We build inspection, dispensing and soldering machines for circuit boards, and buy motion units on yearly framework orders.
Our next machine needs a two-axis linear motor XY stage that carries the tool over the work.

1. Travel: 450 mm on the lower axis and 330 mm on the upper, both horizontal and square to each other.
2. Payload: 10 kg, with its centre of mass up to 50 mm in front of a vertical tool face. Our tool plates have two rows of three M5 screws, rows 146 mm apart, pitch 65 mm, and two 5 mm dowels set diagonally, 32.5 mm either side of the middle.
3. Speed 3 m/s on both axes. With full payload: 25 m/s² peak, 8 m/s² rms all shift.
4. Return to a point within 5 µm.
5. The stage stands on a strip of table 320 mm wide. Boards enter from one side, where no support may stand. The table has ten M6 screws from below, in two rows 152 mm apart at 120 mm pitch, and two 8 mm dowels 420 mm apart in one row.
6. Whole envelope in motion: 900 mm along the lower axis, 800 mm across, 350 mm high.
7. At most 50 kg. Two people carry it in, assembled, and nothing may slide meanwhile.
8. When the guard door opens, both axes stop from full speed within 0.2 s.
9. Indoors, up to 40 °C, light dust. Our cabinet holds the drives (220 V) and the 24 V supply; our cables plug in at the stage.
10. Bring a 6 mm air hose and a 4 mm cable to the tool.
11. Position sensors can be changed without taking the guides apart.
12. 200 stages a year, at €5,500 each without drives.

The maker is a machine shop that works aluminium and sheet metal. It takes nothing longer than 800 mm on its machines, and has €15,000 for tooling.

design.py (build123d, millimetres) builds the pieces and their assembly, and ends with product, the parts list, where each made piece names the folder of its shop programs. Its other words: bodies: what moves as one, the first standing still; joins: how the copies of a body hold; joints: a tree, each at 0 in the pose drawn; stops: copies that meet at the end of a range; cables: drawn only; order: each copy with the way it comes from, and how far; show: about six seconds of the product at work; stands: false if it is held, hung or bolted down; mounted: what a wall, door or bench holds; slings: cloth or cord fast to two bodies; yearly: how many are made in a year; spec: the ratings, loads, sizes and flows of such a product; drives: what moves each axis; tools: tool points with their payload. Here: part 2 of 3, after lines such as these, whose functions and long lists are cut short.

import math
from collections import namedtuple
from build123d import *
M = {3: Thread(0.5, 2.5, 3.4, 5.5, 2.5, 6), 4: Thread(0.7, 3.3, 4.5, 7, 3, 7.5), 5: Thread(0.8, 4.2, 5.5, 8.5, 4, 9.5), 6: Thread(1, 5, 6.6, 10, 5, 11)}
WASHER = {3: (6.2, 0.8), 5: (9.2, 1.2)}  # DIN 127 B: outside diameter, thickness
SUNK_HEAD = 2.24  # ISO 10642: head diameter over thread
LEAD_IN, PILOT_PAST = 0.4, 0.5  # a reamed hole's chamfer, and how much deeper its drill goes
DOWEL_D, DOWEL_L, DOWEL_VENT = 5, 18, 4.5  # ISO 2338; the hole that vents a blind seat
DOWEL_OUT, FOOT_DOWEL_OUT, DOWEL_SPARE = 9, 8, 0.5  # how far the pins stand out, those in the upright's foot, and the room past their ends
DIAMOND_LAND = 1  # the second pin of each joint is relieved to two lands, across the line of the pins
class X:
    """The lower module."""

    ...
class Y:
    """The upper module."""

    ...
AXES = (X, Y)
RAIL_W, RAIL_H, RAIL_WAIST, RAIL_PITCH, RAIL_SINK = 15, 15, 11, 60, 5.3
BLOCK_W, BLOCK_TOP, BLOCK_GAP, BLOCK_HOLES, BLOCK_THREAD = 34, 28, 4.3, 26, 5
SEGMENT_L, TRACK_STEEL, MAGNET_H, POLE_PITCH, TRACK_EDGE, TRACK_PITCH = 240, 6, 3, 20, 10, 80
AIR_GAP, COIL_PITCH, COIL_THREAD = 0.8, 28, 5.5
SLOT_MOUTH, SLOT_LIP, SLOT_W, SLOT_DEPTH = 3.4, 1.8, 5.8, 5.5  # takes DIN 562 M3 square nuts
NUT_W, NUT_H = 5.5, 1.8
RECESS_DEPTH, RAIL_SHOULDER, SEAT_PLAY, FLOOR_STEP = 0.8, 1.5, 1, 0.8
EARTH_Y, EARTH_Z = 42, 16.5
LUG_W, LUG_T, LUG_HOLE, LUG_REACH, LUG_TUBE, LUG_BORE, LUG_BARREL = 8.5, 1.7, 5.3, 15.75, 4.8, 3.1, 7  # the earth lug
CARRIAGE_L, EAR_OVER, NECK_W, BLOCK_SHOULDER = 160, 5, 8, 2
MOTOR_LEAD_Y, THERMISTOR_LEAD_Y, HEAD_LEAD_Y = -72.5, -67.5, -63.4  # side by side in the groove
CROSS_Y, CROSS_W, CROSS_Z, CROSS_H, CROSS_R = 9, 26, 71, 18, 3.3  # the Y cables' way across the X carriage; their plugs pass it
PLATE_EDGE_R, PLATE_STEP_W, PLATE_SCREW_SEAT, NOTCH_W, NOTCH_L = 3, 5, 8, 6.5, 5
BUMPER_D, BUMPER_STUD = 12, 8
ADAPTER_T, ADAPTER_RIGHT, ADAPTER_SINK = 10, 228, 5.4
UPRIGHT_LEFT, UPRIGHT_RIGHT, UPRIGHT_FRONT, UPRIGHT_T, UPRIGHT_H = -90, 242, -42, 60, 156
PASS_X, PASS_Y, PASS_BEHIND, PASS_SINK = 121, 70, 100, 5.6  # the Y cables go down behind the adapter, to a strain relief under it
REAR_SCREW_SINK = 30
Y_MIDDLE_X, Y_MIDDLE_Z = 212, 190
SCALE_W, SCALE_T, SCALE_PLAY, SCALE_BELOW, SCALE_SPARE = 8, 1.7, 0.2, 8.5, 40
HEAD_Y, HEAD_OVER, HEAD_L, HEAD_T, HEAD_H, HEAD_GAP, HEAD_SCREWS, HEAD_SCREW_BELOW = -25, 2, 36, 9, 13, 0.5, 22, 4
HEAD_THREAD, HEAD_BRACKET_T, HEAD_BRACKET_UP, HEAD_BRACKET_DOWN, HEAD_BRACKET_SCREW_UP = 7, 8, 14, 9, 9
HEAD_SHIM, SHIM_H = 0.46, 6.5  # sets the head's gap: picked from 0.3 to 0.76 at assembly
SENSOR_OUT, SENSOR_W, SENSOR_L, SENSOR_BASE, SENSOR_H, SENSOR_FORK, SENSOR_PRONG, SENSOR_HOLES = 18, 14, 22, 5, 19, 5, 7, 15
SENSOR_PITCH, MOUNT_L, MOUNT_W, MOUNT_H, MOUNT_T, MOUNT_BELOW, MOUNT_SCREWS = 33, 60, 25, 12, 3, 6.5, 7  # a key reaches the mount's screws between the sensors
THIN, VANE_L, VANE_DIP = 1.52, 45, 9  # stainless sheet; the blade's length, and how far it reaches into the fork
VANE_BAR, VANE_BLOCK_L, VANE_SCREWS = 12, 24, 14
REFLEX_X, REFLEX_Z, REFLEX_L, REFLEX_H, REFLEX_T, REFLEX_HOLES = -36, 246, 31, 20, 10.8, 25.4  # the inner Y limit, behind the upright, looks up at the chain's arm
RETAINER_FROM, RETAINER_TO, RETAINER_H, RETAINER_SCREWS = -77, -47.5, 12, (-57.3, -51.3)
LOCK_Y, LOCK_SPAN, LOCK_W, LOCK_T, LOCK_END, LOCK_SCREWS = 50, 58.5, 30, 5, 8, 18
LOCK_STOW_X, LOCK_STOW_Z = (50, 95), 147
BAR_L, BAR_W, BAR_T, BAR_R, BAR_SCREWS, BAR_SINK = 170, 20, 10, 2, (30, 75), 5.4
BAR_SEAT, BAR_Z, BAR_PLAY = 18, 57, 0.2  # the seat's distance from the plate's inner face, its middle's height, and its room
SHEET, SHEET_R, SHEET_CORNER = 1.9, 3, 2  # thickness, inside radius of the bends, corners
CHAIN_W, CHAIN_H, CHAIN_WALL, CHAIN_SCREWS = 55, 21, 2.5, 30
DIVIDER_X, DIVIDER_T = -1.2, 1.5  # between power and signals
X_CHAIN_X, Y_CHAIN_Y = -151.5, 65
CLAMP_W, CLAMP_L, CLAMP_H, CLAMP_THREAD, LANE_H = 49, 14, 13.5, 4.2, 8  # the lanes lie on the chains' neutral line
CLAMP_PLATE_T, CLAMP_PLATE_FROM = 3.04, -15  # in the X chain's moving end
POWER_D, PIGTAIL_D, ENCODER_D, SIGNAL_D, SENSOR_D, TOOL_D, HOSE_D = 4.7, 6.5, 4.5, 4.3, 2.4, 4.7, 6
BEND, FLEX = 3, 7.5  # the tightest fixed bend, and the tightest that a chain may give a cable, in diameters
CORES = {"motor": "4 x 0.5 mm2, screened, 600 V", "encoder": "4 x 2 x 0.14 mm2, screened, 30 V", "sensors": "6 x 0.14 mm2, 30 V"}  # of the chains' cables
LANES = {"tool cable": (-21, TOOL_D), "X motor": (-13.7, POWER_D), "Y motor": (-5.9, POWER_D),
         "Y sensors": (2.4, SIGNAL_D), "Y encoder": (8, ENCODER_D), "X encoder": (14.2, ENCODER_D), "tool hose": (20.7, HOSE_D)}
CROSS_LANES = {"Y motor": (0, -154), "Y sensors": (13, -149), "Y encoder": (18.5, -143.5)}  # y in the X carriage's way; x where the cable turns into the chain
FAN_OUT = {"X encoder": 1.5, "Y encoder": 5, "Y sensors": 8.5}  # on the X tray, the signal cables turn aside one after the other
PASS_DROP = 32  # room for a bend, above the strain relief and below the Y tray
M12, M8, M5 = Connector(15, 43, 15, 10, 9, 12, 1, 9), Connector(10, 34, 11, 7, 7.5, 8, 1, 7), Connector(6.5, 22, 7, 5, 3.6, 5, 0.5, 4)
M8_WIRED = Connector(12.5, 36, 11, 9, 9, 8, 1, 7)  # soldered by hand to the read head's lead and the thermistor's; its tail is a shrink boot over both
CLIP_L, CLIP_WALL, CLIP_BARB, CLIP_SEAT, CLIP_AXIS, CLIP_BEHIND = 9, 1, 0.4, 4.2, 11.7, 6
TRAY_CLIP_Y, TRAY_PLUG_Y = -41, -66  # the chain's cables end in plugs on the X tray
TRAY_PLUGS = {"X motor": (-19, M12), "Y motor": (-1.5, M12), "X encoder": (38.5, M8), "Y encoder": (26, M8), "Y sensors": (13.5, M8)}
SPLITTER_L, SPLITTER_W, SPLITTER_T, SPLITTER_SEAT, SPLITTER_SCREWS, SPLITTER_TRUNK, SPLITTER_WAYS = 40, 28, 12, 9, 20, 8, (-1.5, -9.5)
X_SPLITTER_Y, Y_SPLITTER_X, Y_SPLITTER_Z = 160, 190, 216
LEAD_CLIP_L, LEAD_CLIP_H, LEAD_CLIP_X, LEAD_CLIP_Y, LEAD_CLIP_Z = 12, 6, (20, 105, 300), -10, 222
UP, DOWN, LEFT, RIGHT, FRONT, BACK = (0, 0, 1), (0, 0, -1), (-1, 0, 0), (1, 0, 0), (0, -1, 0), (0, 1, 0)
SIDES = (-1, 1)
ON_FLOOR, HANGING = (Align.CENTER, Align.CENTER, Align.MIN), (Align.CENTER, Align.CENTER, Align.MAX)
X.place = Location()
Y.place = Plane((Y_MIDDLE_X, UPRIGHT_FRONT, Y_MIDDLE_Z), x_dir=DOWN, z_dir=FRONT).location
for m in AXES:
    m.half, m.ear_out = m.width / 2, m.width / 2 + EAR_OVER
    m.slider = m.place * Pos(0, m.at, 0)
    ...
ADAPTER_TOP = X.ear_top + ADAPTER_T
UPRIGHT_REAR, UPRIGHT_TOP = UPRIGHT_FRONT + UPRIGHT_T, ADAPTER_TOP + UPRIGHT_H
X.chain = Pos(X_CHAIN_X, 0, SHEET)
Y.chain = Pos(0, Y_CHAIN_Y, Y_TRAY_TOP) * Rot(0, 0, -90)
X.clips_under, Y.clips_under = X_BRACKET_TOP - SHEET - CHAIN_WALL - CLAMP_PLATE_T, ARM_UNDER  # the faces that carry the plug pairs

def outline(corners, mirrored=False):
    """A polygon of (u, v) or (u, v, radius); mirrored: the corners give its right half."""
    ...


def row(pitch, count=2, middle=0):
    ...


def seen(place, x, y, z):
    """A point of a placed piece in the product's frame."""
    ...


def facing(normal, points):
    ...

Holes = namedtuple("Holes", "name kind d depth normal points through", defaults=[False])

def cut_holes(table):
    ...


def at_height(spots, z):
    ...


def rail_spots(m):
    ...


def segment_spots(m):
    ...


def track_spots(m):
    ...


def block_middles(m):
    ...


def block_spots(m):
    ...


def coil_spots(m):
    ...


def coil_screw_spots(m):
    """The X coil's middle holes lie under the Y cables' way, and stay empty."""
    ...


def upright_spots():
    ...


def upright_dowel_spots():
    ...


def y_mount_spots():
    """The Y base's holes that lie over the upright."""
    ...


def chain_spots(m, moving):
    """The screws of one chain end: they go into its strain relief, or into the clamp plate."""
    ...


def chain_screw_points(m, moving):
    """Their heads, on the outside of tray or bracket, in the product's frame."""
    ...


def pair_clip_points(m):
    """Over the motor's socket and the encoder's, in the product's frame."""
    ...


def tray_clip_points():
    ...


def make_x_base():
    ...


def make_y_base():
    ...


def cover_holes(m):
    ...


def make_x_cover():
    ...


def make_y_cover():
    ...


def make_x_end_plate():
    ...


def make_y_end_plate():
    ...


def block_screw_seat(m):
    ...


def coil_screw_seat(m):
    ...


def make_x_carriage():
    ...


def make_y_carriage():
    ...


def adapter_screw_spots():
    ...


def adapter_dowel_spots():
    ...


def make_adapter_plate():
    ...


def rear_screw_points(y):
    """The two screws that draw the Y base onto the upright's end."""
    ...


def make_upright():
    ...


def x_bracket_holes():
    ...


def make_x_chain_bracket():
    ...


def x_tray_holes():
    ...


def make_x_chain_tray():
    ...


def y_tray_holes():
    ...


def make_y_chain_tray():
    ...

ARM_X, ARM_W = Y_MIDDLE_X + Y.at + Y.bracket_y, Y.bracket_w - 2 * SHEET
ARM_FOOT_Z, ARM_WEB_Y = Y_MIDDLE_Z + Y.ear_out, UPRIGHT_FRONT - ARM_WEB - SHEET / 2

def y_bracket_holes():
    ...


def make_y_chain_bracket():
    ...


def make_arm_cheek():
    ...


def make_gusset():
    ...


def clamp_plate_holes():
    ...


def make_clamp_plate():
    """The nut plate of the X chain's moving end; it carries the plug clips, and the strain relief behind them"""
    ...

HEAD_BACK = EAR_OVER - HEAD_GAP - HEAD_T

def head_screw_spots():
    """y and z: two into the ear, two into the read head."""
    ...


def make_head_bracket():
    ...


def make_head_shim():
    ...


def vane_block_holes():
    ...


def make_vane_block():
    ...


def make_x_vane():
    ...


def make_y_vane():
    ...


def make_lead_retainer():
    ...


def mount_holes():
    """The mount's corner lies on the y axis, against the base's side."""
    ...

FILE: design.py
def mount_section():
    return outline([(0, 0), (0, MOUNT_H), (-MOUNT_T, MOUNT_H), (-MOUNT_T, MOUNT_T), (-MOUNT_W, MOUNT_T), (-MOUNT_W, 0)])


def make_sensor_mount():
    with BuildPart() as mount:
        extrude(Plane.XZ * mount_section(), MOUNT_L / 2, both=True)
        cut_holes(mount_holes())
    return mount.part


# ---------------------------------------------------------------- transit lock: its flat back lies on z = 0, its foot makes up the ear's overhang

def lock_spots():
    """Two screws into the base, one into the ear."""
    return [*[(x, 0) for x in row(LOCK_SCREWS)], (0, LOCK_SPAN)]


def lock_places():
    return [Plane((x, UPRIGHT_REAR, LOCK_STOW_Z), x_dir=LEFT, z_dir=BACK).location for x in LOCK_STOW_X]


def lock_holes():
    return [Holes("screw holes", "drill", M[4].clear, LOCK_T + EAR_OVER, UP, at_height(lock_spots(), LOCK_T + EAR_OVER), True)]


def lock_outline():
    return outline([(LOCK_W / 2, -LOCK_END, 3), (LOCK_W / 2, LOCK_SPAN + LOCK_END, 3)], mirrored=True)


def make_transit_lock():
    with BuildPart() as lock:
        extrude(lock_outline(), LOCK_T + EAR_OVER, dir=UP)
        with Locations((0, LOCK_END, LOCK_T)):
            Box(LOCK_W, LOCK_SPAN, EAR_OVER, align=(Align.CENTER, Align.MIN, Align.MIN), mode=Mode.SUBTRACT)
        cut_holes(lock_holes())
    return lock.part


# ---------------------------------------------------------------- carrying bar: its flat back lies on z = 0, its screws near one end

def bar_places():
    """Stowed across the X end plates."""
    return [Plane((0, s * (X.length / 2 + BAR_SEAT), BAR_Z), x_dir=RIGHT, z_dir=(0, s, 0)).location for s in SIDES]


def bar_holes():
    points = [(x, 0, BAR_T) for x in BAR_SCREWS]
    return [Holes("screw holes", "drill", M[5].clear, BAR_T, UP, points, True), Holes("counterbores", "flat", M[5].bore, BAR_SINK, UP, points)]


def make_carrying_bar():
    with BuildPart() as bar:
        Box(BAR_L, BAR_W, BAR_T, align=ON_FLOOR)
        fillet(bar.edges().filter_by(Axis.X), BAR_R)
        cut_holes(bar_holes())
    return bar.part


# ---------------------------------------------------------------- bought units

def rail_section(play=0):
    w, n, h = RAIL_W / 2 + play, RAIL_WAIST / 2 + play, RAIL_H
    return outline([(w, -play), (w, 0.45 * h), (n, 0.58 * h), (n, 0.68 * h), (w, 0.8 * h), (w, 0.95 * h + play), (w - 0.05 * h, h + play)], mirrored=True)


def make_rail(m):
    with BuildPart() as rail:
        extrude(Plane.XZ * rail_section(), m.rail_l / 2, both=True)
        chamfer([edge for face in rail.faces().filter_by(Axis.Y) for edge in face.edges()], LEAD_IN)
        with Locations(*[(0, y, RAIL_H) for x, y in rail_spots(m) if x > 0]):
            CounterBoreHole(M[4].clear / 2, M[4].bore / 2, RAIL_SINK)
    return rail.part


def make_guide_block(m):
    high = BLOCK_TOP - BLOCK_GAP
    with BuildPart() as block:
        with Locations((0, 0, BLOCK_GAP)):
            Box(BLOCK_W, m.block_steel, high, align=ON_FLOOR)
            chamfer(block.edges().filter_by(Axis.Y).group_by(Axis.Z)[-1], 0.5)
            Box(BLOCK_W - 1, m.block_l - 3, high - 1.2, align=ON_FLOOR)  # end caps
            Box(BLOCK_W - 2, m.block_l, high - 2, align=ON_FLOOR)  # wipers
        with Locations(*facing(BACK, [(0, m.block_l / 2, RAIL_H + 5.5)])):  # grease nipple
            Cylinder(3, 2, align=ON_FLOOR)
            Cylinder(2, 5.3, align=ON_FLOOR)
        extrude(Plane.XZ * rail_section(0.05), m.block_l, both=True, mode=Mode.SUBTRACT)
        with Locations((0, 0, BLOCK_TOP)):
            with GridLocations(BLOCK_HOLES, BLOCK_HOLES, 2, 2):
                Hole(2, BLOCK_THREAD)
    return block.part


def make_magnet_segment(m):
    with BuildPart() as segment:
        Box(m.track_w, SEGMENT_L, TRACK_STEEL, align=ON_FLOOR)
        Box(m.track_w - 2 * TRACK_EDGE, SEGMENT_L, TRACK_STEEL + MAGNET_H, align=ON_FLOOR)  # the magnets, potted under one smooth skin
        chamfer(segment.edges().filter_by(Axis.Y).group_by(Axis.Z)[-1], 0.8)
        with Locations(*at_height(segment_spots(m), TRACK_STEEL)):
            CounterSinkHole(M[4].clear / 2, 2 * SUNK_HEAD, counter_sink_angle=90)
    return segment.part


def make_coil(m):
    """Its mounting face lies on z = 0."""
    with BuildPart() as coil:
        Box(m.coil_w, m.coil_l, m.coil_h, align=HANGING)
        fillet(coil.edges().filter_by(Axis.Z), 3)
        with Locations((8 - m.coil_w / 2, MOTOR_LEAD_Y - PIGTAIL_D / 2 - 0.25, 0)):  # moulded outlet of the motor's and the thermistor's leads
            Box(12, 10, m.lead_z - m.coil_top + PIGTAIL_D / 2, align=(Align.CENTER, Align.MIN, Align.MIN))
            Box(12, 15, 10, align=(Align.CENTER, Align.MIN, Align.MAX))
        with Locations(*coil_spots(m)):
            Cylinder(2.5, COIL_THREAD, align=HANGING, mode=Mode.SUBTRACT)
    return coil.part


def scale_length(m):
    return m.stroke + HEAD_L + 2 * SCALE_SPARE


def make_scale(m):
    with BuildPart() as tape:
        Box(SCALE_T, scale_length(m), SCALE_W, align=(Align.MAX, Align.CENTER, Align.CENTER))
    return tape.part


def make_read_head():
    with BuildPart() as head:
        with Locations((HEAD_BACK + HEAD_T / 2, 0, -0.5)):
            Box(HEAD_T, HEAD_L, HEAD_H, align=HANGING)
        chamfer(head.edges().filter_by(Axis.X), 1)
        with Locations(*facing(LEFT, [(HEAD_BACK, y, -HEAD_SCREW_BELOW) for y in row(HEAD_SCREWS)])):
            Cylinder(1.5, HEAD_THREAD, align=HANGING, mode=Mode.SUBTRACT)
    return head.part


def make_fork_sensor():
    with BuildPart() as sensor:
        Box(SENSOR_W, SENSOR_L, SENSOR_BASE, align=ON_FLOOR)
        fillet(sensor.edges().filter_by(Axis.Z), 1.5)
        with GridLocations((SENSOR_W + SENSOR_FORK) / 2, 1, 2, 1):
            Box((SENSOR_W - SENSOR_FORK) / 2, SENSOR_PRONG, SENSOR_H, align=ON_FLOOR)
        chamfer(sensor.edges().filter_by(Axis.X).group_by(Axis.Z)[-1], 1)
        with GridLocations(1, SENSOR_HOLES, 1, 2):
            Hole(M[3].clear / 2)
    return sensor.part


def make_reflex_sensor():
    """Its screws lie on the x axis, and its lenses look along y."""
    with BuildPart() as sensor:
        with Locations((0, REFLEX_H / 2 - 4, 0)):
            Box(REFLEX_L, REFLEX_H, REFLEX_T, align=ON_FLOOR)
        fillet(sensor.edges().filter_by(Axis.Z), 1.5)
        with Locations(*facing(BACK, [(x, REFLEX_H - 4, REFLEX_T / 2) for x in row(8)])):
            Cylinder(3.5, 0.5, align=HANGING, mode=Mode.SUBTRACT)
        with GridLocations(REFLEX_HOLES, 1, 2, 1):
            Hole(M[3].clear / 2)
    return sensor.part


def make_bumper(m):
    with BuildPart() as bumper:
        Cylinder(BUMPER_D / 2, m.bumper_l, align=ON_FLOOR)
        fillet(bumper.edges().sort_by(Axis.Z)[-1], 1.5)
        Cylinder(2, BUMPER_STUD, align=HANGING)
    return bumper.part


def chain_side(m, inset, past):
    """The loop seen from its side, along and up; inset: inside its walls; past: run on beyond both tips."""
    r, b = m.chain_r, m.chain_bend
    low, high = inset, CHAIN_H - inset
    (a, c), (slant_a, slant_c) = (m.chain_fixed - past, m.chain_moving - past), (0, 0) if past else m.chain_slants
    lip = high if past else CHAIN_WALL + 0.5
    with BuildSketch() as sketch:
        with BuildLine():
            Polyline((b, high), *([] if past else [(a + slant_a, high)]), (a, lip), (a, low), (b, low))
            ThreePointArc((b, low), (b + r - low, r), (b, 2 * r - low))
            Polyline((b, 2 * r - low), (c, 2 * r - low), (c, 2 * r - lip), *([] if past else [(c + slant_c, 2 * r - high)]), (b, 2 * r - high))
            ThreePointArc((b, 2 * r - high), (b + r - high, r), (b, high))
        make_face()
    return sketch.sketch


def make_chain(m):
    with BuildPart() as chain:
        extrude(Plane.YZ * chain_side(m, 0, 0), CHAIN_W / 2, both=True)
        extrude(Plane.YZ * chain_side(m, CHAIN_WALL, 1), CHAIN_W / 2 - CHAIN_WALL, both=True, mode=Mode.SUBTRACT)
        extrude(Plane.YZ.offset(DIVIDER_X) * chain_side(m, 0, 0), DIVIDER_T / 2, both=True)
        for moving, tip, z in ((False, m.chain_fixed, CHAIN_WALL), (True, m.chain_moving, 2 * m.chain_r - CHAIN_WALL - CHAIN_H)):
            with Locations((0, tip, z)):  # the end brackets are open toward the loop
                Box(CHAIN_W - 2 * CHAIN_WALL, m.chain_open[moving], CHAIN_H, align=(Align.CENTER, Align.MIN, Align.MIN), mode=Mode.SUBTRACT)
            with Locations(*at_height(chain_spots(m, moving), 2 * m.chain_r * moving)):
                Hole(M[3].clear / 2, CHAIN_WALL)
    return chain.part


def make_strain_relief():
    with BuildPart() as clamp:
        with BuildSketch(Plane.XZ):
            Rectangle(CLAMP_W, CLAMP_H, align=(Align.CENTER, Align.MIN))
            for x, d in LANES.values():
                with Locations((x, LANE_H)):
                    Circle(d / 2 + 0.05, mode=Mode.SUBTRACT)
        extrude(amount=CLAMP_L / 2, both=True)
        with GridLocations(CHAIN_SCREWS, 1, 2, 1):
            Cylinder(1.5, CLAMP_THREAD, align=ON_FLOOR, mode=Mode.SUBTRACT)
    return clamp.part


def connector_body(c):
    """Half a section: cable tail, moulded body and coupling nut, below the mating face."""
    r, neck = c.d / 2, c.thread / 2
    return [(0, -c.length), (c.tail_d / 2, -c.length), (r - 0.5, c.tail - c.length), (r, c.tail + 0.5 - c.length), (r, -c.nut - 1), (neck, -c.nut - 1), (neck, -c.nut), (r, -c.nut), (r, -0.3), (r - 0.3, 0)]


def connector_end(c, male):
    """A plug's threaded shell with its key, or the room for it round a socket's insert; the contacts are left out"""
    align, length, play = (ON_FLOOR, c.reach, 0) if male else (HANGING, c.reach + 1.5 * c.pitch, 0.1)
    with BuildPart() as end:
        Cylinder(c.thread / 2, length, align=align)
        Cylinder(0.38 * c.thread - play, length, align=align, mode=Mode.SUBTRACT)
        with Locations((0.36 * c.thread, 0, 0)):
            Box(0.14 * c.thread + 2 * play, 0.14 * c.thread + 2 * play, length, align=align)
    return end.part


def make_connector(c, male):
    """It mates on z = 0, with its key on +x and its cable toward -z."""
    with BuildPart() as connector:
        revolve(Plane.XZ * outline([*connector_body(c), (0, 0)]), Axis.Z)
        add(connector_end(c, male), mode=Mode.ADD if male else Mode.SUBTRACT)
    return connector.part


def make_plug_clip(c):
    """The plug lies along y."""
    with BuildPart() as clip:
        with BuildSketch(Plane.XZ):
            Rectangle(c.d + 2 * CLIP_WALL, CLIP_AXIS + 4, align=(Align.CENTER, Align.MIN))
            with Locations((0, CLIP_AXIS)):
                Circle(c.d / 2, mode=Mode.SUBTRACT)
                add(outline([(c.d / 2 - CLIP_BARB, 0), (c.d / 2 - CLIP_BARB, 2.8), (c.d / 2 + CLIP_BARB, 4)], mirrored=True), mode=Mode.SUBTRACT)
        extrude(amount=CLIP_L / 2, both=True)
        with Locations((0, 0, CLIP_SEAT)):
            Cylinder(1.5 * SUNK_HEAD, CLIP_AXIS, align=ON_FLOOR, mode=Mode.SUBTRACT)
            CounterSinkHole(M[3].clear / 2, 1.5 * SUNK_HEAD, CLIP_SEAT, counter_sink_angle=90)
    return clip.part


def make_lead_clip():
    """Two leads pass along x; its latched lid is drawn shut"""
    with BuildPart() as clip:
        Box(LEAD_CLIP_L, LEAD_CLIP_L, 1, align=ON_FLOOR)
        Box(LEAD_CLIP_L / 2, 2 * SENSOR_D + 3, LEAD_CLIP_H, align=ON_FLOOR)
        with Locations((0, 0, LEAD_CLIP_H / 2)):
            Box(LEAD_CLIP_L, 2 * SENSOR_D + 0.4, SENSOR_D + 0.2, mode=Mode.SUBTRACT)
    return clip.part


def splitter_port(end, y):
    return Plane((end * SPLITTER_L / 2, y, SPLITTER_T / 2), x_dir=UP, z_dir=(end, 0, 0)).location


def make_splitter():
    """Two sensor sockets at each end, and the trunk's plug beside those at -x."""
    with BuildPart() as splitter:
        Box(SPLITTER_L, SPLITTER_W, SPLITTER_T, align=ON_FLOOR)
        fillet(splitter.edges().filter_by(Axis.Z), 1)
        with Locations(*[(x, 0, SPLITTER_T) for x in row(SPLITTER_SCREWS)]):
            CounterBoreHole(M[3].clear / 2, 3.1, SPLITTER_T - SPLITTER_SEAT)
        with Locations(splitter_port(-1, SPLITTER_TRUNK)):
            add(connector_end(M8, True))
        with Locations(*[splitter_port(end, y) for end in SIDES for y in SPLITTER_WAYS]):
            add(connector_end(M5, False), mode=Mode.SUBTRACT)
    return splitter.part


def make_earth_lug():
    with BuildPart() as lug:
        with BuildSketch():
            Circle(LUG_W / 2)
            Rectangle(LUG_TUBE, LUG_REACH - LUG_BARREL, align=(Align.CENTER, Align.MAX))
            Circle(LUG_HOLE / 2, mode=Mode.SUBTRACT)
        extrude(amount=LUG_T)
        with Locations(*facing(FRONT, [(0, -LUG_REACH, LUG_TUBE / 2)])):
            Cylinder(LUG_TUBE / 2, LUG_BARREL + 1, align=HANGING)
            Cylinder(LUG_BORE / 2, LUG_BARREL, align=HANGING, mode=Mode.SUBTRACT)
    return lug.part


def make_lock_washer(d):
    with BuildPart() as washer:
        Cylinder(WASHER[d][0] / 2, WASHER[d][1], align=ON_FLOOR)
        Hole(d / 2 + 0.05)
    return washer.part


def make_screw(style, d, length):
    """ISO 4762 cap, ISO 7380 button or ISO 10642 countersunk."""
    r, tip = d / 2, 0.12 * d
    top, key = {"cap": (d, M[d].key), "button": (0.55 * d, M[d].key - 0.5), "sunk": (0, M[d].key - 0.5)}[style]
    with BuildPart() as screw:
        with BuildSketch(Plane.XZ):
            with BuildLine():
                shank = [(0, top), (0, -length), (r - tip, -length), (r, tip - length)]
                if style == "cap":
                    Polyline(*shank, (r, 0), (M[d].head / 2, 0), (M[d].head / 2, 0.9 * d), (M[d].head / 2 - 0.1 * d, d), close=True)
                elif style == "sunk":
                    Polyline(*shank, (r, r - r * SUNK_HEAD), (r * SUNK_HEAD, 0), close=True)
                else:
                    Polyline((0.45 * d, top), *shank, (r, 0), (0.95 * d, 0), (0.95 * d, 0.1 * d))
                    RadiusArc((0.45 * d, top), (0.95 * d, 0.1 * d), d)
            make_face()
        revolve(axis=Axis.Z)
        with BuildSketch(Plane.XY.offset(top)):
            RegularPolygon(key / 2, 6, major_radius=False)
        extrude(amount=-(0.55 if style == "cap" else 0.38) * d, mode=Mode.SUBTRACT)
    return screw.part


def make_slot_nut():
    with BuildPart() as nut:
        Box(NUT_W, NUT_W, NUT_H, align=HANGING)
        Hole(1.5)
    return nut.part


def make_dowel():
    with BuildPart() as dowel:
        Cylinder(DOWEL_D / 2, DOWEL_L, align=ON_FLOOR)
        chamfer(dowel.edges().filter_by(GeomType.CIRCLE), 0.5)
    return dowel.part


def make_diamond_pin():
    """Its lower half is round; the upper half touches its hole only at two lands, on the y axis."""
    tip = DOWEL_D / 2 + DIAMOND_LAND / 2 / math.tan(math.radians(30))
    waist = tip * math.tan(math.radians(30))
    with BuildPart() as pin:
        add(make_dowel())
        with BuildSketch(Plane.XY.offset(DOWEL_L - DOWEL_OUT)):
            Circle(DOWEL_D / 2 + 1)
            add(outline([(0, -tip), (waist, 0), (0, tip), (-waist, 0)]), mode=Mode.SUBTRACT)
        extrude(amount=DOWEL_OUT, mode=Mode.SUBTRACT)
    return pin.part


# ---------------------------------------------------------------- places

def ends(m):
    return [m.place * Rot(0, 0, turn) * Pos(0, -m.length / 2, 0) for turn in (0, 180)]


def placed(frame, normal, points):
    return [frame * at for at in facing(normal, points)]


def on_side(x, y, z, t=THIN):
    """A flat piece whose sketch runs along and up the module, its upper face on x."""
    return Plane((x - t, y, z), x_dir=BACK, z_dir=RIGHT).location


def head_place(m):
    return m.slider * Pos(m.ear_out, HEAD_Y, m.head_z) * Rot(0, 0, 180)


def vane_place(m):
    return m.slider * Pos(-m.ear_out, m.vane_y, m.ear_under)


def sensor_places(m):
    return [m.place * Pos(-m.half - SENSOR_OUT, y, m.shelf) for y in m.sensors]


def mount_screw_y(m):
    return [y for middle in m.sensor_mounts for y in row(MOUNT_SCREWS, 2, middle)]


def slot_nut_place(m, y):
    return m.place * Plane((SLOT_LIP - m.half, y, m.slot_z), x_dir=UP, z_dir=LEFT).location


def clamp_drop(m, moving):
    """From the chain's outside to a strain relief's base."""
    return CHAIN_WALL + CLAMP_PLATE_T * (m is X and moving)


def clamp_place(m, moving):
    z = 2 * m.chain_r - clamp_drop(m, moving) if moving else clamp_drop(m, moving)
    return m.chain * Pos(0, m.chain_clamps[moving], z) * Rot(180 * moving, 0, 0)


def pair_place(m, k, way):
    """The mating face of a module's motor (0) or encoder (1) pair; the plug looks to the back."""
    return Plane((m.pair_x[k], m.pair_y, m.clips_under - CLIP_AXIS), x_dir=RIGHT, z_dir=way).location


def tray_plug_place(name):
    """It looks to the front, and waits for the socket of the cabinet's cable."""
    return X.chain * Plane((TRAY_PLUGS[name][0], TRAY_PLUG_Y, CLIP_AXIS), x_dir=RIGHT, z_dir=FRONT).location


def clip_places(k):
    """The power (0) or signal (1) clips: over the X and the Y pair, then on the tray."""
    on_tray = [Pos(p) for p, (_, c) in zip(tray_clip_points(), TRAY_PLUGS.values()) if c is (M12, M8)[k]]
    return [Pos(pair_clip_points(m)[k]) * Rot(0, 180, 0) for m in AXES] + on_tray


def port_place(m, end, y):
    """Of a connector on a module's splitter."""
    return m.splitter * splitter_port(end, y) * Rot(180, 0, 0)


def pin_places():
    """Each joint's round and diamond pin: ears, upright's foot, Y base. A pin's x runs along the line of the two."""
    b, a = adapter_dowel_spots()
    return [[Plane((x, y, X.ear_top + DOWEL_OUT - DOWEL_L), x_dir=(b[0] - a[0], b[1] - a[1], 0), z_dir=UP).location for x, y in (a, b)],
            [Plane((x, y, ADAPTER_TOP - FOOT_DOWEL_OUT + DOWEL_L), x_dir=RIGHT, z_dir=DOWN).location for x, y in upright_dowel_spots()],
            [Y.place * Pos(x, y, DOWEL_OUT - DOWEL_L) * Rot(0, 0, 90) for x, y in Y.dowels]]


X.splitter = Plane((-X.half, X_SPLITTER_Y, X.slot_z), x_dir=BACK, z_dir=LEFT).location
Y.splitter = Plane((Y_SPLITTER_X, UPRIGHT_REAR, Y_SPLITTER_Z), x_dir=RIGHT, z_dir=BACK).location
X.ports = [(-1, SPLITTER_WAYS[0]), (-1, SPLITTER_WAYS[1]), (1, SPLITTER_WAYS[0])]  # front limit, home, rear limit
Y.ports = [(1, SPLITTER_WAYS[0]), (1, SPLITTER_WAYS[1]), (-1, SPLITTER_WAYS[1])]  # home, outer limit, inner limit
CLAMP_PLATE_PLACE = X.chain * Pos(0, 0, 2 * X.chain_r - clamp_drop(X, True))
PASS_PLACE = Pos(PASS_X, PASS_Y, X.ear_top) * Rot(0, 180, 0)
REFLEX_PLACE = Plane((REFLEX_X, UPRIGHT_REAR, REFLEX_Z), x_dir=LEFT, z_dir=BACK).location
LEAD_CLIP_PLACES = [*[Plane((x, UPRIGHT_REAR if x < UPRIGHT_RIGHT else UPRIGHT_FRONT, LEAD_CLIP_Z), x_dir=RIGHT, z_dir=BACK).location for x in LEAD_CLIP_X],
                    Plane((UPRIGHT_RIGHT, LEAD_CLIP_Y, LEAD_CLIP_Z), x_dir=BACK, z_dir=RIGHT).location]
LUG_PLACE = Plane((RECESS_DEPTH - X.half, EARTH_Y, EARTH_Z), x_dir=UP, z_dir=LEFT).location

if __name__ == "__main__":
    x_rail, y_rail, x_block, y_block = make_rail(X), make_rail(Y), make_guide_block(X), make_guide_block(Y)
    x_segment, y_segment = make_magnet_segment(X), make_magnet_segment(Y)

    x_plate, y_plate, x_bumper, y_bumper = make_x_end_plate(), make_y_end_plate(), make_bumper(X), make_bumper(Y)
    head, head_bracket, sensor, mount, vane_block = make_read_head(), make_head_bracket(), make_fork_sensor(), make_sensor_mount(), make_vane_block()
    retainer, clamp, nut, dowel, diamond = make_lead_retainer(), make_strain_relief(), make_slot_nut(), make_dowel(), make_diamond_pin()
    cheek, shim, lock, washer, splitter, lead_clip = make_arm_cheek(), make_head_shim(), make_transit_lock(), make_lock_washer(3), make_splitter(), make_lead_clip()
    plug, socket = {c: make_connector(c, True) for c in (M12, M8, M8_WIRED, M5)}, {c: make_connector(c, False) for c in (M12, M8)}
    power_clip, signal_clip, bar = make_plug_clip(M12), make_plug_clip(M8), make_carrying_bar()
    cap = {size: make_screw("cap", *size) for size in ((3, 8), (3, 16), (4, 12), (4, 16), (5, 12), (5, 16), (5, 20), (6, 20), (6, 40))}
    button = {size: make_screw("button", *size) for size in ((3, 6), (3, 8), (3, 14), (3, 16), (3, 20), (4, 10), (4, 12), (4, 20), (5, 12))}
    sunk = {size: make_screw("sunk", *size) for size in ((3, 6), (3, 8), (3, 10), (3, 16), (4, 12))}
    plate_screws = lambda m, screws: [at for end in ends(m) for at in placed(end, FRONT, [(s * screws[1], -PLATE_SCREW_SEAT, screws[2]) for s in SIDES])]
    bumper_places = lambda m: [at for end in ends(m) for at in placed(end, BACK, [(s * m.bumper[0], 0, m.bumper[1]) for s in SIDES])]
    block_places = lambda m: [m.slider * Pos(x, y, m.ledge) * Rot(0, 0, 180 * (y < 0)) for x, y in block_middles(m)]
    head_screws = lambda m, spots: placed(head_place(m), LEFT, [(-HEAD_BRACKET_T, y, z) for y, z in spots])
    chain_screw_places = lambda m: facing(DOWN, chain_screw_points(m, False)) + facing(UP, chain_screw_points(m, True))
    mount_screw_places = lambda m: placed(m.place, LEFT, [(-m.half - MOUNT_T, y, m.slot_z) for y in mount_screw_y(m)])
    assembly = Compound(children=[
        X.place * make_x_base(),  # X base-1
        Y.place * make_y_base(),  # Y base-1
        X.place * make_x_cover(),  # X cover-1
        Y.place * make_y_cover(),  # Y cover-1
        *[at * x_plate for at in ends(X)],  # X end plate
        *[at * y_plate for at in ends(Y)],  # Y end plate
        X.slider * make_x_carriage(),  # X carriage-1
        Y.slider * make_y_carriage(),  # Y carriage-1
        Location() * make_adapter_plate(),  # Adapter plate-1
        Location() * make_upright(),  # Upright-1
        X.slider * make_x_chain_bracket(),  # X chain bracket-1
        Location() * make_y_chain_bracket(),  # Y chain bracket-1
        *[on_side(x + SHEET / 2, 0, 0, SHEET) * cheek for x in row(Y.bracket_w - SHEET, 2, ARM_X)],  # Arm cheek
        Plane((ARM_X + SHEET / 2, ARM_WEB_Y - SHEET / 2, ARM_FOOT_Z + SHEET), x_dir=FRONT, z_dir=LEFT).location * make_gusset(),  # Gusset-1
        Location() * make_x_chain_tray(),  # X chain tray-1
        Location() * make_y_chain_tray(),  # Y chain tray-1
        CLAMP_PLATE_PLACE * make_clamp_plate(),  # Clamp plate-1
        *[head_place(m) * head_bracket for m in AXES],  # Head bracket
        *[head_place(m) * on_side(HEAD_BACK, 0, 0, HEAD_SHIM) * shim for m in AXES],  # Head shim
        *[vane_place(m) * vane_block for m in AXES],  # Vane block
        vane_place(X) * on_side(-VANE_BAR, 0, 0) * make_x_vane(),  # X vane-1
        vane_place(Y) * on_side(-VANE_BAR, 0, 0) * make_y_vane(),  # Y vane-1
        *[m.slider * on_side(-m.ear_out, 0, m.lead_z) * retainer for m in AXES],  # Lead retainer
        *[m.place * Pos(-m.half, y, m.slot_z - MOUNT_BELOW) * mount for m in AXES for y in m.sensor_mounts],  # Sensor mount
        *[at * lock for at in lock_places()],  # Transit lock
        *[at * bar for at in bar_places()],  # Carrying bar
        *[X.place * Pos(s * X.rail_x, 0, X.ledge) * x_rail for s in SIDES],  # X rail
        *[Y.place * Pos(s * Y.rail_x, 0, Y.ledge) * y_rail for s in SIDES],  # Y rail
        *[at * x_block for at in block_places(X)],  # Long guide block
        *[at * y_block for at in block_places(Y)],  # Guide block
        *[X.place * Pos(0, y, X.floor) * x_segment for y in row(SEGMENT_L, X.segments)],  # X magnet segment
        *[Y.place * Pos(0, y, Y.floor) * y_segment for y in row(SEGMENT_L, Y.segments)],  # Y magnet segment
        X.slider * Pos(0, 0, X.coil_top) * make_coil(X),  # X coil-1
        Y.slider * Pos(0, 0, Y.coil_top) * make_coil(Y),  # Y coil-1
        X.place * Pos(X.half, HEAD_Y, X.head_z - SCALE_BELOW) * make_scale(X),  # X scale-1
        Y.place * Pos(Y.half, HEAD_Y, Y.head_z - SCALE_BELOW) * make_scale(Y),  # Y scale-1
        *[head_place(m) * head for m in AXES],  # Read head
        *[at * sensor for m in AXES for at in sensor_places(m)],  # Fork sensor
        REFLEX_PLACE * make_reflex_sensor(),  # Reflex sensor-1
        *[at * x_bumper for at in bumper_places(X)],  # Long bumper
        *[at * y_bumper for at in bumper_places(Y)],  # Bumper
        X.chain * make_chain(X),  # X chain-1
        Y.chain * make_chain(Y),  # Y chain-1
        *[at * clamp for at in [*[clamp_place(m, moving) for m in AXES for moving in (False, True)], PASS_PLACE]],  # Strain relief
        *[at * plug[M12] for at in [*[pair_place(m, 0, BACK) for m in AXES], *[tray_plug_place(f"{m.name} motor") for m in AXES]]],  # Power plug
        *[pair_place(m, 0, FRONT) * socket[M12] for m in AXES],  # Power socket
        *[pair_place(m, 1, BACK) * plug[M8_WIRED] for m in AXES],  # Feedback plug
        *[tray_plug_place(f"{m.name} encoder") * plug[M8] for m in AXES],  # Signal plug
        *[pair_place(m, 1, FRONT) * socket[M8] for m in AXES],  # Signal socket
        tray_plug_place("Y sensors") * plug[M8],  # Trunk plug-1
        port_place(Y, -1, SPLITTER_TRUNK) * socket[M8],  # Trunk socket-1
        *[port_place(m, *port) * plug[M5] for m in AXES for port in m.ports],  # Sensor plug
        *[at * power_clip for at in clip_places(0)],  # Power clip
        *[at * signal_clip for at in clip_places(1)],  # Signal clip
        *[at * lead_clip for at in LEAD_CLIP_PLACES],  # Lead clip
        *[m.splitter * splitter for m in AXES],  # Sensor splitter
        LUG_PLACE * make_earth_lug(),  # Earth lug-1
        *[m.place * Pos(x, y, m.ledge + RAIL_H - RAIL_SINK) * cap[4, 16] for m in AXES for x, y in rail_spots(m)],  # Rail screw
        *[m.place * Pos(x, y, m.floor + TRACK_STEEL) * sunk[4, 12] for m in AXES for x, y in track_spots(m)],  # Track screw
        *[X.slider * Pos(x, y, block_screw_seat(X)) * cap[4, X.block_screw_l] for x, y in block_spots(X)],  # X block screw
        *[Y.slider * Pos(x, y, block_screw_seat(Y)) * cap[4, Y.block_screw_l] for x, y in block_spots(Y)],  # Y block screw
        *[X.slider * Pos(x, y, coil_screw_seat(X)) * cap[5, X.coil_screw_l] for x, y in coil_screw_spots(X)],  # X coil screw
        *[Y.slider * Pos(x, y, coil_screw_seat(Y)) * cap[5, Y.coil_screw_l] for x, y in coil_screw_spots(Y)],  # Y coil screw
        *[at * cap[6, 20] for at in plate_screws(X, X.big_screws)],  # X plate screw
        *[at * cap[4, 16] for at in plate_screws(X, X.small_screws)],  # X corner screw
        *[at * cap[5, 20] for at in plate_screws(Y, Y.big_screws)],  # Y plate screw
        *[at * cap[3, 16] for at in plate_screws(Y, Y.small_screws)],  # Y corner screw
        *[m.place * Pos(*p) * sunk[3, 10] for m in AXES for p in cover_holes(m)[0].points],  # Cover screw
        *[Pos(x, y, ADAPTER_TOP - ADAPTER_SINK) * cap[5, 16] for x, y in adapter_screw_spots()],  # Adapter screw
        *[at * Pos(x, 0, BAR_T - BAR_SINK) * cap[5, 16] for at in bar_places() for x in BAR_SCREWS],  # Carrying bar screw
        *[at * cap[5, 16] for at in facing(DOWN, at_height(upright_spots(), X.ear_top + ADAPTER_SINK))],  # Upright screw
        *[Y.place * Pos(x, y, Y.ledge + RAIL_SHOULDER - Y.mount_hole[2]) * cap[5, 20] for x, y in y_mount_spots()],  # Y base screw
        *[at * cap[6, 40] for at in facing(BACK, rear_screw_points(UPRIGHT_REAR - REAR_SCREW_SINK))],  # Y base rear screw
        *[at * dowel for at, _ in pin_places()],  # Dowel
        *[at * diamond for _, at in pin_places()],  # Diamond pin
        *[at * sunk[3, 16] for m in AXES for at in head_screws(m, head_screw_spots()[:2])],  # Head bracket screw
        *[at * sunk[3, 10] for m in AXES for at in head_screws(m, head_screw_spots()[2:])],  # Head screw
        *[at * Pos(0, 0, THIN) * button[3, 20] for m in AXES for at in placed(vane_place(m), LEFT, vane_block_holes()[0].points)],  # Vane screw
        *[at * button[3, 6] for m in AXES for at in placed(m.slider, LEFT, [(-m.ear_out - THIN, y, m.lead_z) for y in RETAINER_SCREWS])],  # Retainer screw
        *[at * washer for m in AXES for at in mount_screw_places(m)],  # Mount washer
        *[at * Pos(0, 0, WASHER[3][1]) * button[3, 8] for m in AXES for at in mount_screw_places(m)],  # Mount screw
        *[slot_nut_place(m, y) * nut for m in AXES for y in mount_screw_y(m)],  # Mount nut
        *[at * Pos(0, y, SENSOR_BASE) * button[3, 8] for m in AXES for at in sensor_places(m) for y in row(SENSOR_HOLES)],  # Sensor screw
        *[REFLEX_PLACE * Pos(x, 0, REFLEX_T) * button[3, 16] for x in row(REFLEX_HOLES)],  # Inner sensor screw
        *[at * button[4, 10] for at in facing(LEFT, x_tray_holes()[0].points)],  # X tray screw
        *[at * button[4, 10] for at in facing(BACK, y_tray_holes()[0].points)],  # Y tray screw
        *[at * button[4, 10] for at in placed(X.slider, LEFT, x_bracket_holes()[0].points) + facing(UP, y_bracket_holes()[0].points)],  # Bracket screw
        *[at * sunk[3, 8] for at in chain_screw_places(X)],  # X chain screw
        *[at * button[3, 8] for at in chain_screw_places(Y)],  # Y chain screw
        *[CLAMP_PLATE_PLACE * Pos(p) * sunk[3, 6] for p in clamp_plate_holes()[0].points],  # Clamp plate screw
        *[Pos(x, PASS_Y, ADAPTER_TOP - PASS_SINK) * cap[3, 8] for x in row(CHAIN_SCREWS, 2, PASS_X)],  # Strain relief screw
        *[at * Pos(0, 0, CLIP_SEAT) * sunk[3, 6] for at in clip_places(0) + clip_places(1)],  # Clip screw
        *[m.splitter * Pos(x, 0, SPLITTER_SEAT) * button[3, 14] for m in AXES for x in row(SPLITTER_SCREWS)],  # Splitter screw
        *[slot_nut_place(X, y) * nut for y in row(SPLITTER_SCREWS, 2, X_SPLITTER_Y)],  # Splitter nut
        *[at * Pos(x, y, LOCK_T + EAR_OVER) * button[4, 20] for at in lock_places() for x, y in lock_spots()[:2]],  # Lock foot screw
        *[at * Pos(*lock_spots()[2], LOCK_T) * button[4, 12] for at in lock_places()],  # Lock ear screw
        LUG_PLACE * Pos(0, 0, LUG_T) * make_lock_washer(5),  # Lock washer-1
        LUG_PLACE * Pos(0, 0, LUG_T + WASHER[5][1]) * button[5, 12],  # Earth screw-1
    ])


# ---------------------------------------------------------------- the product

def copies(name, first=1, last=None):
    return [f"{name}-{k}" for k in range(first, (last or first) + 1)]


def share(m, name, counts):
    """A module's copies of a piece that both modules use; counts: how many X and Y have."""
    return copies(name, 1, counts[0]) if m is X else copies(name, counts[0] + 1, sum(counts))


def made(folder, material, finish):
    return {"folder": folder, "material": material, "finish": finish}


def unit(name, material, finish, grams, threads=()):
    return {"bought": name, "material": material, "finish": finish, "grams": grams, **({"threads": list(threads)} if threads else {})}


def thread(d, start, end, male=False, pitch=None):
    return {"male": male, "d": d, "pitch": pitch or M[d].pitch, "from": list(start), "to": list(end)}


def coupling(c, male, at=Location()):
    """A connector's thread."""
    return thread(c.thread, seen(at, 0, 0, 0), seen(at, 0, 0, c.reach if male else -c.reach - 1.5 * c.pitch), male, c.pitch)


def screw(name, finish="blackened steel"):
    return {"bought": name, "finish": finish}


def put(names, way=UP, travel=60, m=X):
    """One step; the way from which the pieces come is given in the module's frame."""
    return {"put": [names] if isinstance(names, str) else names, "from": turned(m.place, way), "travel": travel}


def turned(place, way):
    return [round(a - b, 6) for a, b in zip(seen(place, *way), seen(place, 0, 0, 0))]


X.blocks, X.bumpers = copies("Long guide block", 1, 4), copies("Long bumper", 1, 4)
Y.blocks, Y.bumpers = copies("Guide block", 1, 4), copies("Bumper", 1, 4)
X.clip_screws, Y.clip_screws = ["Clip screw-1", "Clip screw-5"], ["Clip screw-2", "Clip screw-6"]
for m in AXES:
    m.one, m.two = (lambda name, m=m: share(m, name, (1, 1))), (lambda name, m=m: share(m, name, (2, 2)))
    m.rail_screws = share(m, "Rail screw", [len(rail_spots(k)) for k in AXES])
    m.track_screws = share(m, "Track screw", [len(track_spots(k)) for k in AXES])
    m.cover_screw_copies = share(m, "Cover screw", (6, 6))
    m.block_screws, m.coil_screws = copies(f"{m.name} block screw", 1, 16), copies(f"{m.name} coil screw", 1, len(coil_screw_spots(m)))
    m.mounts, m.mount_nuts, m.mount_screws = share(m, "Sensor mount", (2, 1)), share(m, "Mount nut", (4, 2)), share(m, "Mount screw", (4, 2))
    m.forks, m.fork_screws, m.mount_washers = share(m, "Fork sensor", (3, 2)), share(m, "Sensor screw", (6, 4)), share(m, "Mount washer", (4, 2))
    m.chain_screws = copies(f"{m.name} chain screw", 1, 2), copies(f"{m.name} chain screw", 3, 2 + len(chain_spots(m, True)))  # fixed end, moving end
    m.clamps, m.sensor_plugs = m.two("Strain relief"), share(m, "Sensor plug", (3, 3))
    m.clips, m.sockets = (m.one(f"Power {part}") + m.one(f"Signal {part}") for part in ("clip", "socket"))
    m.plugs = m.one("Power plug") + m.one("Feedback plug")
TRAY_CLIPS, TRAY_CLIP_SCREWS = copies("Power clip", 3, 4) + copies("Signal clip", 3, 5), copies("Clip screw", 3, 4) + copies("Clip screw", 7, 9)
TRAY_PLUG_COPIES = copies("Power plug", 3, 4) + copies("Signal plug", 1, 2) + ["Trunk plug-1"]
LEAD_CLIPS = dict(zip(copies("Lead clip", 1, 4), ("Upright-1", "Upright-1", "Y base-1", "Upright-1")))
LOCK_SCREW_COPIES = copies("Lock foot screw", 1, 4) + copies("Lock ear screw", 1, 2)
PINS = [[f"Dowel-{k}", f"Diamond pin-{k}"] for k in (1, 2, 3)]
ARM_PLATES = ["Gusset-1", *copies("Arm cheek", 1, 2)]


def slider_copies(m):
    n = m.name
    return [f"{n} carriage-1", f"{n} coil-1", f"{n} vane-1", f"{n} chain bracket-1", *m.blocks, *m.block_screws, *m.coil_screws,
            m.clamps[1], *m.chain_screws[1], *m.clips, *m.clip_screws, *m.plugs, *m.sockets,
            *[c for name in ("Head bracket", "Head shim", "Read head", "Vane block", "Lead retainer") for c in m.one(name)],
            *[c for name in ("Head bracket screw", "Head screw", "Vane screw", "Retainer screw", "Bracket screw") for c in m.two(name)]]


def module_steps(m):
    """From the bare base to a running module without its cover."""
    n, far, first = m.name, m.length + CARRIAGE_L, len(segment_spots(m))
    to_bare_end = (0, row(SEGMENT_L, m.segments)[0] - m.at, 0)
    # The left rail is clamped to its shoulder while it is tightened; the right one is set parallel to it within 0.02, by a dial gauge on a left block.
    steps = [put(f"{n} base-1", m=m), put(copies(f"{n} rail", 1, 2), m=m), put(m.rail_screws, m=m), put(m.blocks[::2], BACK, far, m), put(m.blocks[1::2], BACK, far, m),
             *[put(c, m=m) for c in copies(f"{n} magnet segment", 2, m.segments)], put(m.track_screws[first:], m=m)]
    # The carriage is set on its blocks where the floor is still bare and nothing pulls on the coil, and rolls with them over the magnets.
    # The left blocks are tightened against their shoulder, the right ones after a run from end to end.
    steps += [{"group": f"{n} slider", "steps": [put(f"{n} carriage-1", m=m), put(f"{n} coil-1", DOWN, m=m), put(m.coil_screws, m=m)]},
              {"put": [f"@{n} slider"], "path": [turned(m.place, to_bare_end), turned(m.place, (0, 0, m.ear_top))]}, put(m.block_screws, m=m),
              put(f"{n} magnet segment-1", m=m), put(m.track_screws[:first], m=m), put(f"{n} scale-1", RIGHT, m=m)]
    steps += [put(c, BACK, far, m) for c in (m.mount_nuts[:2] + (copies("Splitter nut", 1, 2) if m is X else []) + m.mount_nuts[2:])]
    for k, (out, inward) in enumerate(((FRONT, BACK), (BACK, FRONT))):
        plate = f"{n} end plate-{k + 1}"
        steps += [{"group": f"{n} end {k + 1}", "steps": [put(plate, m=m), put(m.bumpers[2 * k:2 * k + 2], inward, m=m)]}, put(f"@{n} end {k + 1}", out, m=m),
                  put(copies(f"{n} plate screw", 2 * k + 1, 2 * k + 2) + copies(f"{n} corner screw", 2 * k + 1, 2 * k + 2), out, m=m)]
    # The read head's lead is pushed through the groove bare; only then is the feedback plug soldered to it and to the thermistor's lead.
    head = [put(m.one("Head bracket"), m=m), put(m.one("Head shim"), LEFT, m=m), put(m.one("Read head"), LEFT, m=m), put(m.two("Head screw"), RIGHT, m=m)]
    return steps + [put(m.mounts, LEFT, m=m), put(m.mount_washers, LEFT, m=m), put(m.mount_screws, LEFT, m=m), put(m.forks, m=m), put(m.fork_screws, m=m),
                    put(m.one("Vane block"), LEFT, m=m), put(f"{n} vane-1", m=m), put(m.two("Vane screw"), LEFT, m=m),
                    {"group": f"{n} head", "steps": head}, put(f"@{n} head", RIGHT, m=m), put(m.two("Head bracket screw"), RIGHT, m=m),
                    put(m.one("Lead retainer"), LEFT, m=m), put(m.two("Retainer screw"), LEFT, m=m)]


def chain_group(m, *more):
    """A chain on its tray."""
    return {"group": f"{m.name} chain", "steps": [put(f"{m.name} chain tray-1"), *more, put(f"{m.name} chain-1"), put(m.clamps[0], travel=30), put(m.chain_screws[0], DOWN)]}


def pair_steps(m):
    """Each plug is screwed to its socket in the hand, and the pair snapped into its clip."""
    return [step for plug, socket in zip(m.plugs, m.sockets)
            for step in ({"group": plug[:-2] + " " + m.name, "steps": [put(socket), put(plug, FRONT)]}, put(f"@{plug[:-2]} {m.name}", DOWN, 25))]


def lead(d, *runs, finish="black rubber"):
    """A cable along runs of (body, frame, corners); a corner is rounded to BEND diameters, or to its fourth number."""
    corners = [(body, Vector(seen(frame, *c[:3])), (*c, BEND * d)[3]) for body, frame, points in runs for c in points]
    ways, through = [(b[1] - a[1]).normalized() for a, b in zip(corners, corners[1:])], []
    for (body, at, r), before, after in zip(corners, ways[:1] + ways, ways + ways[-1:]):
        half = math.radians(before.get_angle(after)) / 2
        reach = max(r * math.tan(half), 1) if half > 0.001 else 0
        points = [(at - before * reach, before), (at + after * reach, after)]
        if half > math.radians(25):
            points.insert(1, (at + (after - before).normalized() * r * (1 / math.cos(half) - 1), (before + after).normalized()))
        for point, way in points:
            if through and (Vector(through[-1][1]) - point).length < 0.5:
                through.pop()
            through.append([body, [round(v, 3) for v in point], [round(v, 4) for v in way]])
    return {"d": d, "finish": finish, "through": through}


def jog(a, b, way):
    """The corners of an S-bend from a to b, which leaves and arrives along the way."""
    a, b, way = Vector(a), Vector(b), Vector(way)
    reach = (b - a).length ** 2 / (4 * (b - a).dot(way))
    return [tuple(a + way * reach), tuple(b - way * reach)]


def tail(place, c, across=0):
    """Where a cable leaves a connector."""
    return seen(place, across, 0, -c.length)


def lane(place, name, along=0):
    """A cable's middle in a strain relief."""
    return seen(place, LANES[name][0], along, LANE_H)


def lane_front(m, name, moving):
    """Where a cable meets a chain's strain relief, on the side of the chain's tip."""
    return lane(clamp_place(m, moving), name, CLAMP_L / 2 * (1 if moving else -1))


def through_chain(m, name, moving_body, fixed_body):
    """From the moving strain relief round the bend to the fixed one."""
    x, z, top = LANES[name][0], CHAIN_WALL + LANE_H, 2 * m.chain_r
    r, behind = m.chain_r - z, m.chain_clamps[1] + CLAMP_L / 2
    settle = jog((x, behind, top - z - CLAMP_PLATE_T), (x, behind + 30, top - z), BACK) if m is X else []
    return [(moving_body, m.chain, [*settle, (x, m.chain_bend + r, top - z, r)]), (fixed_body, m.chain, [(x, m.chain_bend + r, z, r)])]


def to_tray(name):
    """Through the X chain to its plug on the tray."""
    (x, y, z), end = lane_front(X, name, False), tail(tray_plug_place(name), TRAY_PLUGS[name][1])
    return [*through_chain(X, name, "X slide", "frame"), ("frame", WORLD, [*jog((x, y - FAN_OUT.get(name, 0), z), end, FRONT), end])]


def across(name):
    """Down behind the adapter, through the strain relief under it, across the X carriage, and round into the X chain."""
    (x, _, z), (y, x_turn), low = lane(PASS_PLACE, name), CROSS_LANES[name], CROSS_Z - CROSS_H / 2 + POWER_D / 2 + 0.5
    chain_x, chain_y, chain_z = lane_front(X, name, True)
    return [("X slide", WORLD, [(x, PASS_BEHIND, z + PASS_DROP), (x, PASS_BEHIND, z), (x, PASS_Y - CLAMP_L, z), (x, y + X.at, low), (x_turn, y + X.at, low), (chain_x, chain_y - 6, chain_z)]), *to_tray(name)]


def off_tray(name):
    """Out of the Y chain, and down past its tray's edge."""
    _, y, z = lane_front(Y, name, False)
    x = lane(PASS_PLACE, name)[0]
    return "X slide", WORLD, [(x, y, z), (x, y, z - PASS_DROP)]


def slider_leads(m):
    """The coil's two leads and the read head's, along the groove and out to their plugs."""
    body, outlet, ear = f"{m.name} slide", 2 - m.coil_w / 2, -m.ear_out - THIN
    x, y, z = m.half + HEAD_GAP + HEAD_T / 2, HEAD_Y - HEAD_L / 2, m.head_z - 5
    for d, start, lane_y, end in ((PIGTAIL_D, [], MOTOR_LEAD_Y, tail(pair_place(m, 0, BACK), M12)),
                                  (SENSOR_D, [], THERMISTOR_LEAD_Y, tail(pair_place(m, 1, BACK), M8_WIRED, -2.3)),
                                  (SIGNAL_D, [(x, y, z), (x, y - 5.5, z), (x - 3, HEAD_LEAD_Y, m.lead_z)], HEAD_LEAD_Y, tail(pair_place(m, 1, BACK), M8_WIRED, 1.3))):
        out = seen(m.slider, ear, lane_y, m.lead_z)
        if m is X:
            turn = [(out[0] - 4, *out[1:]), (end[0], out[1] + 3, end[2])]
        else:
            turn = [(*out[:2], end[2]), *jog((out[0], end[1] - 10 - 2 * d, end[2]), end, BACK) * (d < PIGTAIL_D)]
        yield lead(d, (body, m.slider, start or [(outlet, lane_y, m.lead_z)]), (body, WORLD, [*turn, end]))


def sensor_exit(m, y, toward):
    """A fork sensor's lead leaves its end, near the base."""
    return SENSOR_W / 2 - 2 - m.half - SENSOR_OUT, y + toward * SENSOR_L / 2, m.shelf + SENSOR_BASE / 2


def past_neighbour(m, y, toward):
    """Out of the outer sensor of two, into the gap between the inner one and the mount's leg."""
    x, y, z = sensor_exit(m, y, toward)
    return [(x, y, z), *jog((x, y, z), (x + 3.7, y + toward * (SENSOR_PITCH - SENSOR_L), z), (0, toward, 0))]


def x_sensor_leads():
    """The front two lie one behind the other in the side slot."""
    (limit, home, rear), mount_end = X.sensors, X.sensor_mounts[0] + MOUNT_L / 2
    for start, depth, enter, leave, port in ((past_neighbour(X, limit, 1), 4.2, 0, 28, X.ports[0]), ([sensor_exit(X, home, 1)], 1.6, 10, 45, X.ports[1])):
        x, end = depth - X.half, tail(port_place(X, *port), M5)
        into = jog((start[-1][0], mount_end + enter, start[-1][2]), (x, mount_end + enter + 28, X.slot_z), BACK)
        yield lead(SENSOR_D, ("frame", WORLD, [*start, *into, (x, end[1] - leave - 5, X.slot_z), (end[0] + 2, end[1] - leave + 10, X.slot_z), (end[0], end[1] - 4, end[2]), end]), finish=SENSOR_JACKET)
    start, end = sensor_exit(X, rear, -1), tail(port_place(X, *X.ports[2]), M5)
    yield lead(SENSOR_D, ("frame", WORLD, [start, *jog(start, end, FRONT), end]), finish=SENSOR_JACKET)


def y_sensor_leads():
    """The forks' leads go down the back of the Y base and round the upright's end; the reflex sensor's along the upright's back."""
    (home, limit), mount_end, off = Y.sensors, Y_MIDDLE_X + Y.sensor_mounts[0] - MOUNT_L / 2, LEAD_CLIP_H / 2
    for start, side, port in (([sensor_exit(Y, home, -1)], -1, Y.ports[0]), (past_neighbour(Y, limit, -1), 1, Y.ports[1])):
        (_, y, z), x, low, end = seen(Y.place, *start[-1]), mount_end - 9 - 2 * side, LEAD_CLIP_Z + side * (SENSOR_D + 0.2) / 2, tail(port_place(Y, *port), M5)
        yield lead(SENSOR_D, ("X slide", Y.place, start),
                   ("X slide", WORLD, [(x, y, z), (x, UPRIGHT_FRONT + off, z), (x, UPRIGHT_FRONT + off, low), (UPRIGHT_RIGHT + off, UPRIGHT_FRONT + off, low),
                                       (UPRIGHT_RIGHT + off, LEAD_CLIP_Y + LEAD_CLIP_L, low), (UPRIGHT_RIGHT + off, *end[1:]), end]), finish=SENSOR_JACKET)
    start, end = seen(REFLEX_PLACE, -REFLEX_L / 2, 0, REFLEX_T / 2), tail(port_place(Y, *Y.ports[2]), M5)
    first, last = ((x, UPRIGHT_REAR + off, LEAD_CLIP_Z) for x in (LEAD_CLIP_X[0] - LEAD_CLIP_L / 2, LEAD_CLIP_X[1] + LEAD_CLIP_L / 2))
    yield lead(SENSOR_D, ("X slide", WORLD, [start, *jog(start, first, RIGHT), *jog(last, end, RIGHT), end]), finish=SENSOR_JACKET)


def chain_cable(name, *runs):
    """Finely stranded and thin-walled, so that it is slim enough for the X chain's bend."""
    d, cores = LANES[name][1], CORES[name.split()[1]]
    return {"name": f"{name} cable", "bought": f"thin-wall drag chain cable {cores}, ETFE cores, PUR jacket, {d} mm at most, rated for {FLEX} d at 3 m/s", **lead(d, *runs)}


def chain_cables():
    """The five that flex: each has a socket at its moving end and a plug on the X tray."""
    for k, (name, c) in enumerate((("X motor", M12), ("X encoder", M8))):
        start = tail(pair_place(X, k, FRONT), c)
        yield chain_cable(name, ("X slide", WORLD, [start, *jog(start, lane_front(X, name, True), BACK)]), *to_tray(name))
    start, (x, y, z) = tail(pair_place(Y, 0, FRONT), M12), lane_front(Y, "Y motor", True)
    yield chain_cable("Y motor", ("Y slide", WORLD, [start, (start[0], y, start[2]), (x - 5, y, z)]), *through_chain(Y, "Y motor", "Y slide", "X slide"), off_tray("Y motor"), *across("Y motor"))
    start, (x, y, z) = tail(pair_place(Y, 1, FRONT), M8), lane_front(Y, "Y encoder", True)
    under_wall = [(start[0], start[1] + 3.5, start[2]), (start[0] - 1, Y_CHAIN_Y - CHAIN_W / 2 + 4, start[2] - 5), (x - 22, y, z)]
    yield chain_cable("Y encoder", ("Y slide", WORLD, [start, *under_wall]), *through_chain(Y, "Y encoder", "Y slide", "X slide"), off_tray("Y encoder"), *across("Y encoder"))
    start = tail(port_place(Y, -1, SPLITTER_TRUNK), M8)
    yield chain_cable("Y sensors", ("X slide", WORLD, [start, (lane(PASS_PLACE, "Y sensors")[0], *start[1:])]), *across("Y sensors"))


WORLD, SENSOR_JACKET = Location(), "#a9aaad plastic"

product = {
    "name": "Two-axis linear motor XY stage",
    "yearly": 200,
    "pieces": {
        **{f"{m.name} base": made(f"{m.name.lower()}_base", "aluminium 6063-T6", "aluminium") for m in AXES},
        **{f"{m.name} cover": made(f"{m.name.lower()}_cover", "aluminium 6063-T6", "#e4e6ec paint") for m in AXES},
        **{f"{m.name} end plate": made(f"{m.name.lower()}_end_plate", "aluminium 6061-T6", "#26378c paint") for m in AXES},
        **{f"{m.name} carriage": made(f"{m.name.lower()}_carriage", "aluminium 6061-T6", "aluminium") for m in AXES},
        "Adapter plate": made("adapter_plate", "aluminium 6061-T6", "aluminium"),
        "Upright": made("upright", "aluminium 6061-T6", "aluminium"),
        **{f"{m.name} chain bracket": made(f"{m.name.lower()}_chain_bracket", "structural steel S355", "#c4c3c0 paint") for m in AXES},
        **{f"{m.name} chain tray": made(f"{m.name.lower()}_chain_tray", "structural steel S355", "#c4c3c0 paint") for m in AXES},
        "Arm cheek": made("arm_cheek", "structural steel S355", "#c4c3c0 paint"),
        "Gusset": made("gusset", "structural steel S355", "#c4c3c0 paint"),
        "Clamp plate": made("clamp_plate", "structural steel S355", "zinc steel"),

        "Head bracket": made("head_bracket", "aluminium 6061-T6", "aluminium"),
        "Vane block": made("vane_block", "aluminium 6061-T6", "aluminium"),
        **{f"{m.name} vane": made(f"{m.name.lower()}_vane", "stainless steel 304", "stainless steel") for m in AXES},
        "Head shim": made("head_shim", "stainless steel 304", "stainless steel"),
        "Lead retainer": made("lead_retainer", "stainless steel 304", "stainless steel"),
        "Sensor mount": made("sensor_mount", "aluminium 6063-T6", "aluminium"),
        "Transit lock": made("transit_lock", "aluminium 6061-T6", "aluminium"),
        "Carrying bar": made("carrying_bar", "aluminium 6061-T6", "aluminium"),
        **{f"{m.name} rail": unit(f"profile rail 15, {m.rail_l} long", "bearing steel", "ground steel", round(1.45 * m.rail_l)) for m in AXES},
        **{name: unit(f"profile rail carriage 15, {kind}, with grease nipple", "bearing steel", "ground steel", grams,
                      [thread(4, (x, y, BLOCK_TOP), (x, y, BLOCK_TOP - BLOCK_THREAD)) for x in row(BLOCK_HOLES) for y in row(BLOCK_HOLES)])
           for name, kind, grams in (("Long guide block", "long, 16.9 kN", 270), ("Guide block", "standard, 11.4 kN", 180))},
        **{f"{m.name} magnet segment": unit(f"linear motor magnet track {m.track_w} x {SEGMENT_L}, pole pitch {POLE_PITCH}, resin coated", "steel", "#303033 paint", grams) for m, grams in ((X, 1100), (Y, 850))},
        **{f"{m.name} coil": unit(f"iron-core linear motor coil {m.coil_l} x {m.coil_w}, 220 V, {amps} A, {m.rated} N, with thermistor", "steel", "black plastic", grams,
                                  [thread(5, (x, y, 0), (x, y, -COIL_THREAD)) for x, y in coil_spots(m)]) for m, amps, grams in ((X, 4.5, 2110), (Y, 2.3, 1120))},
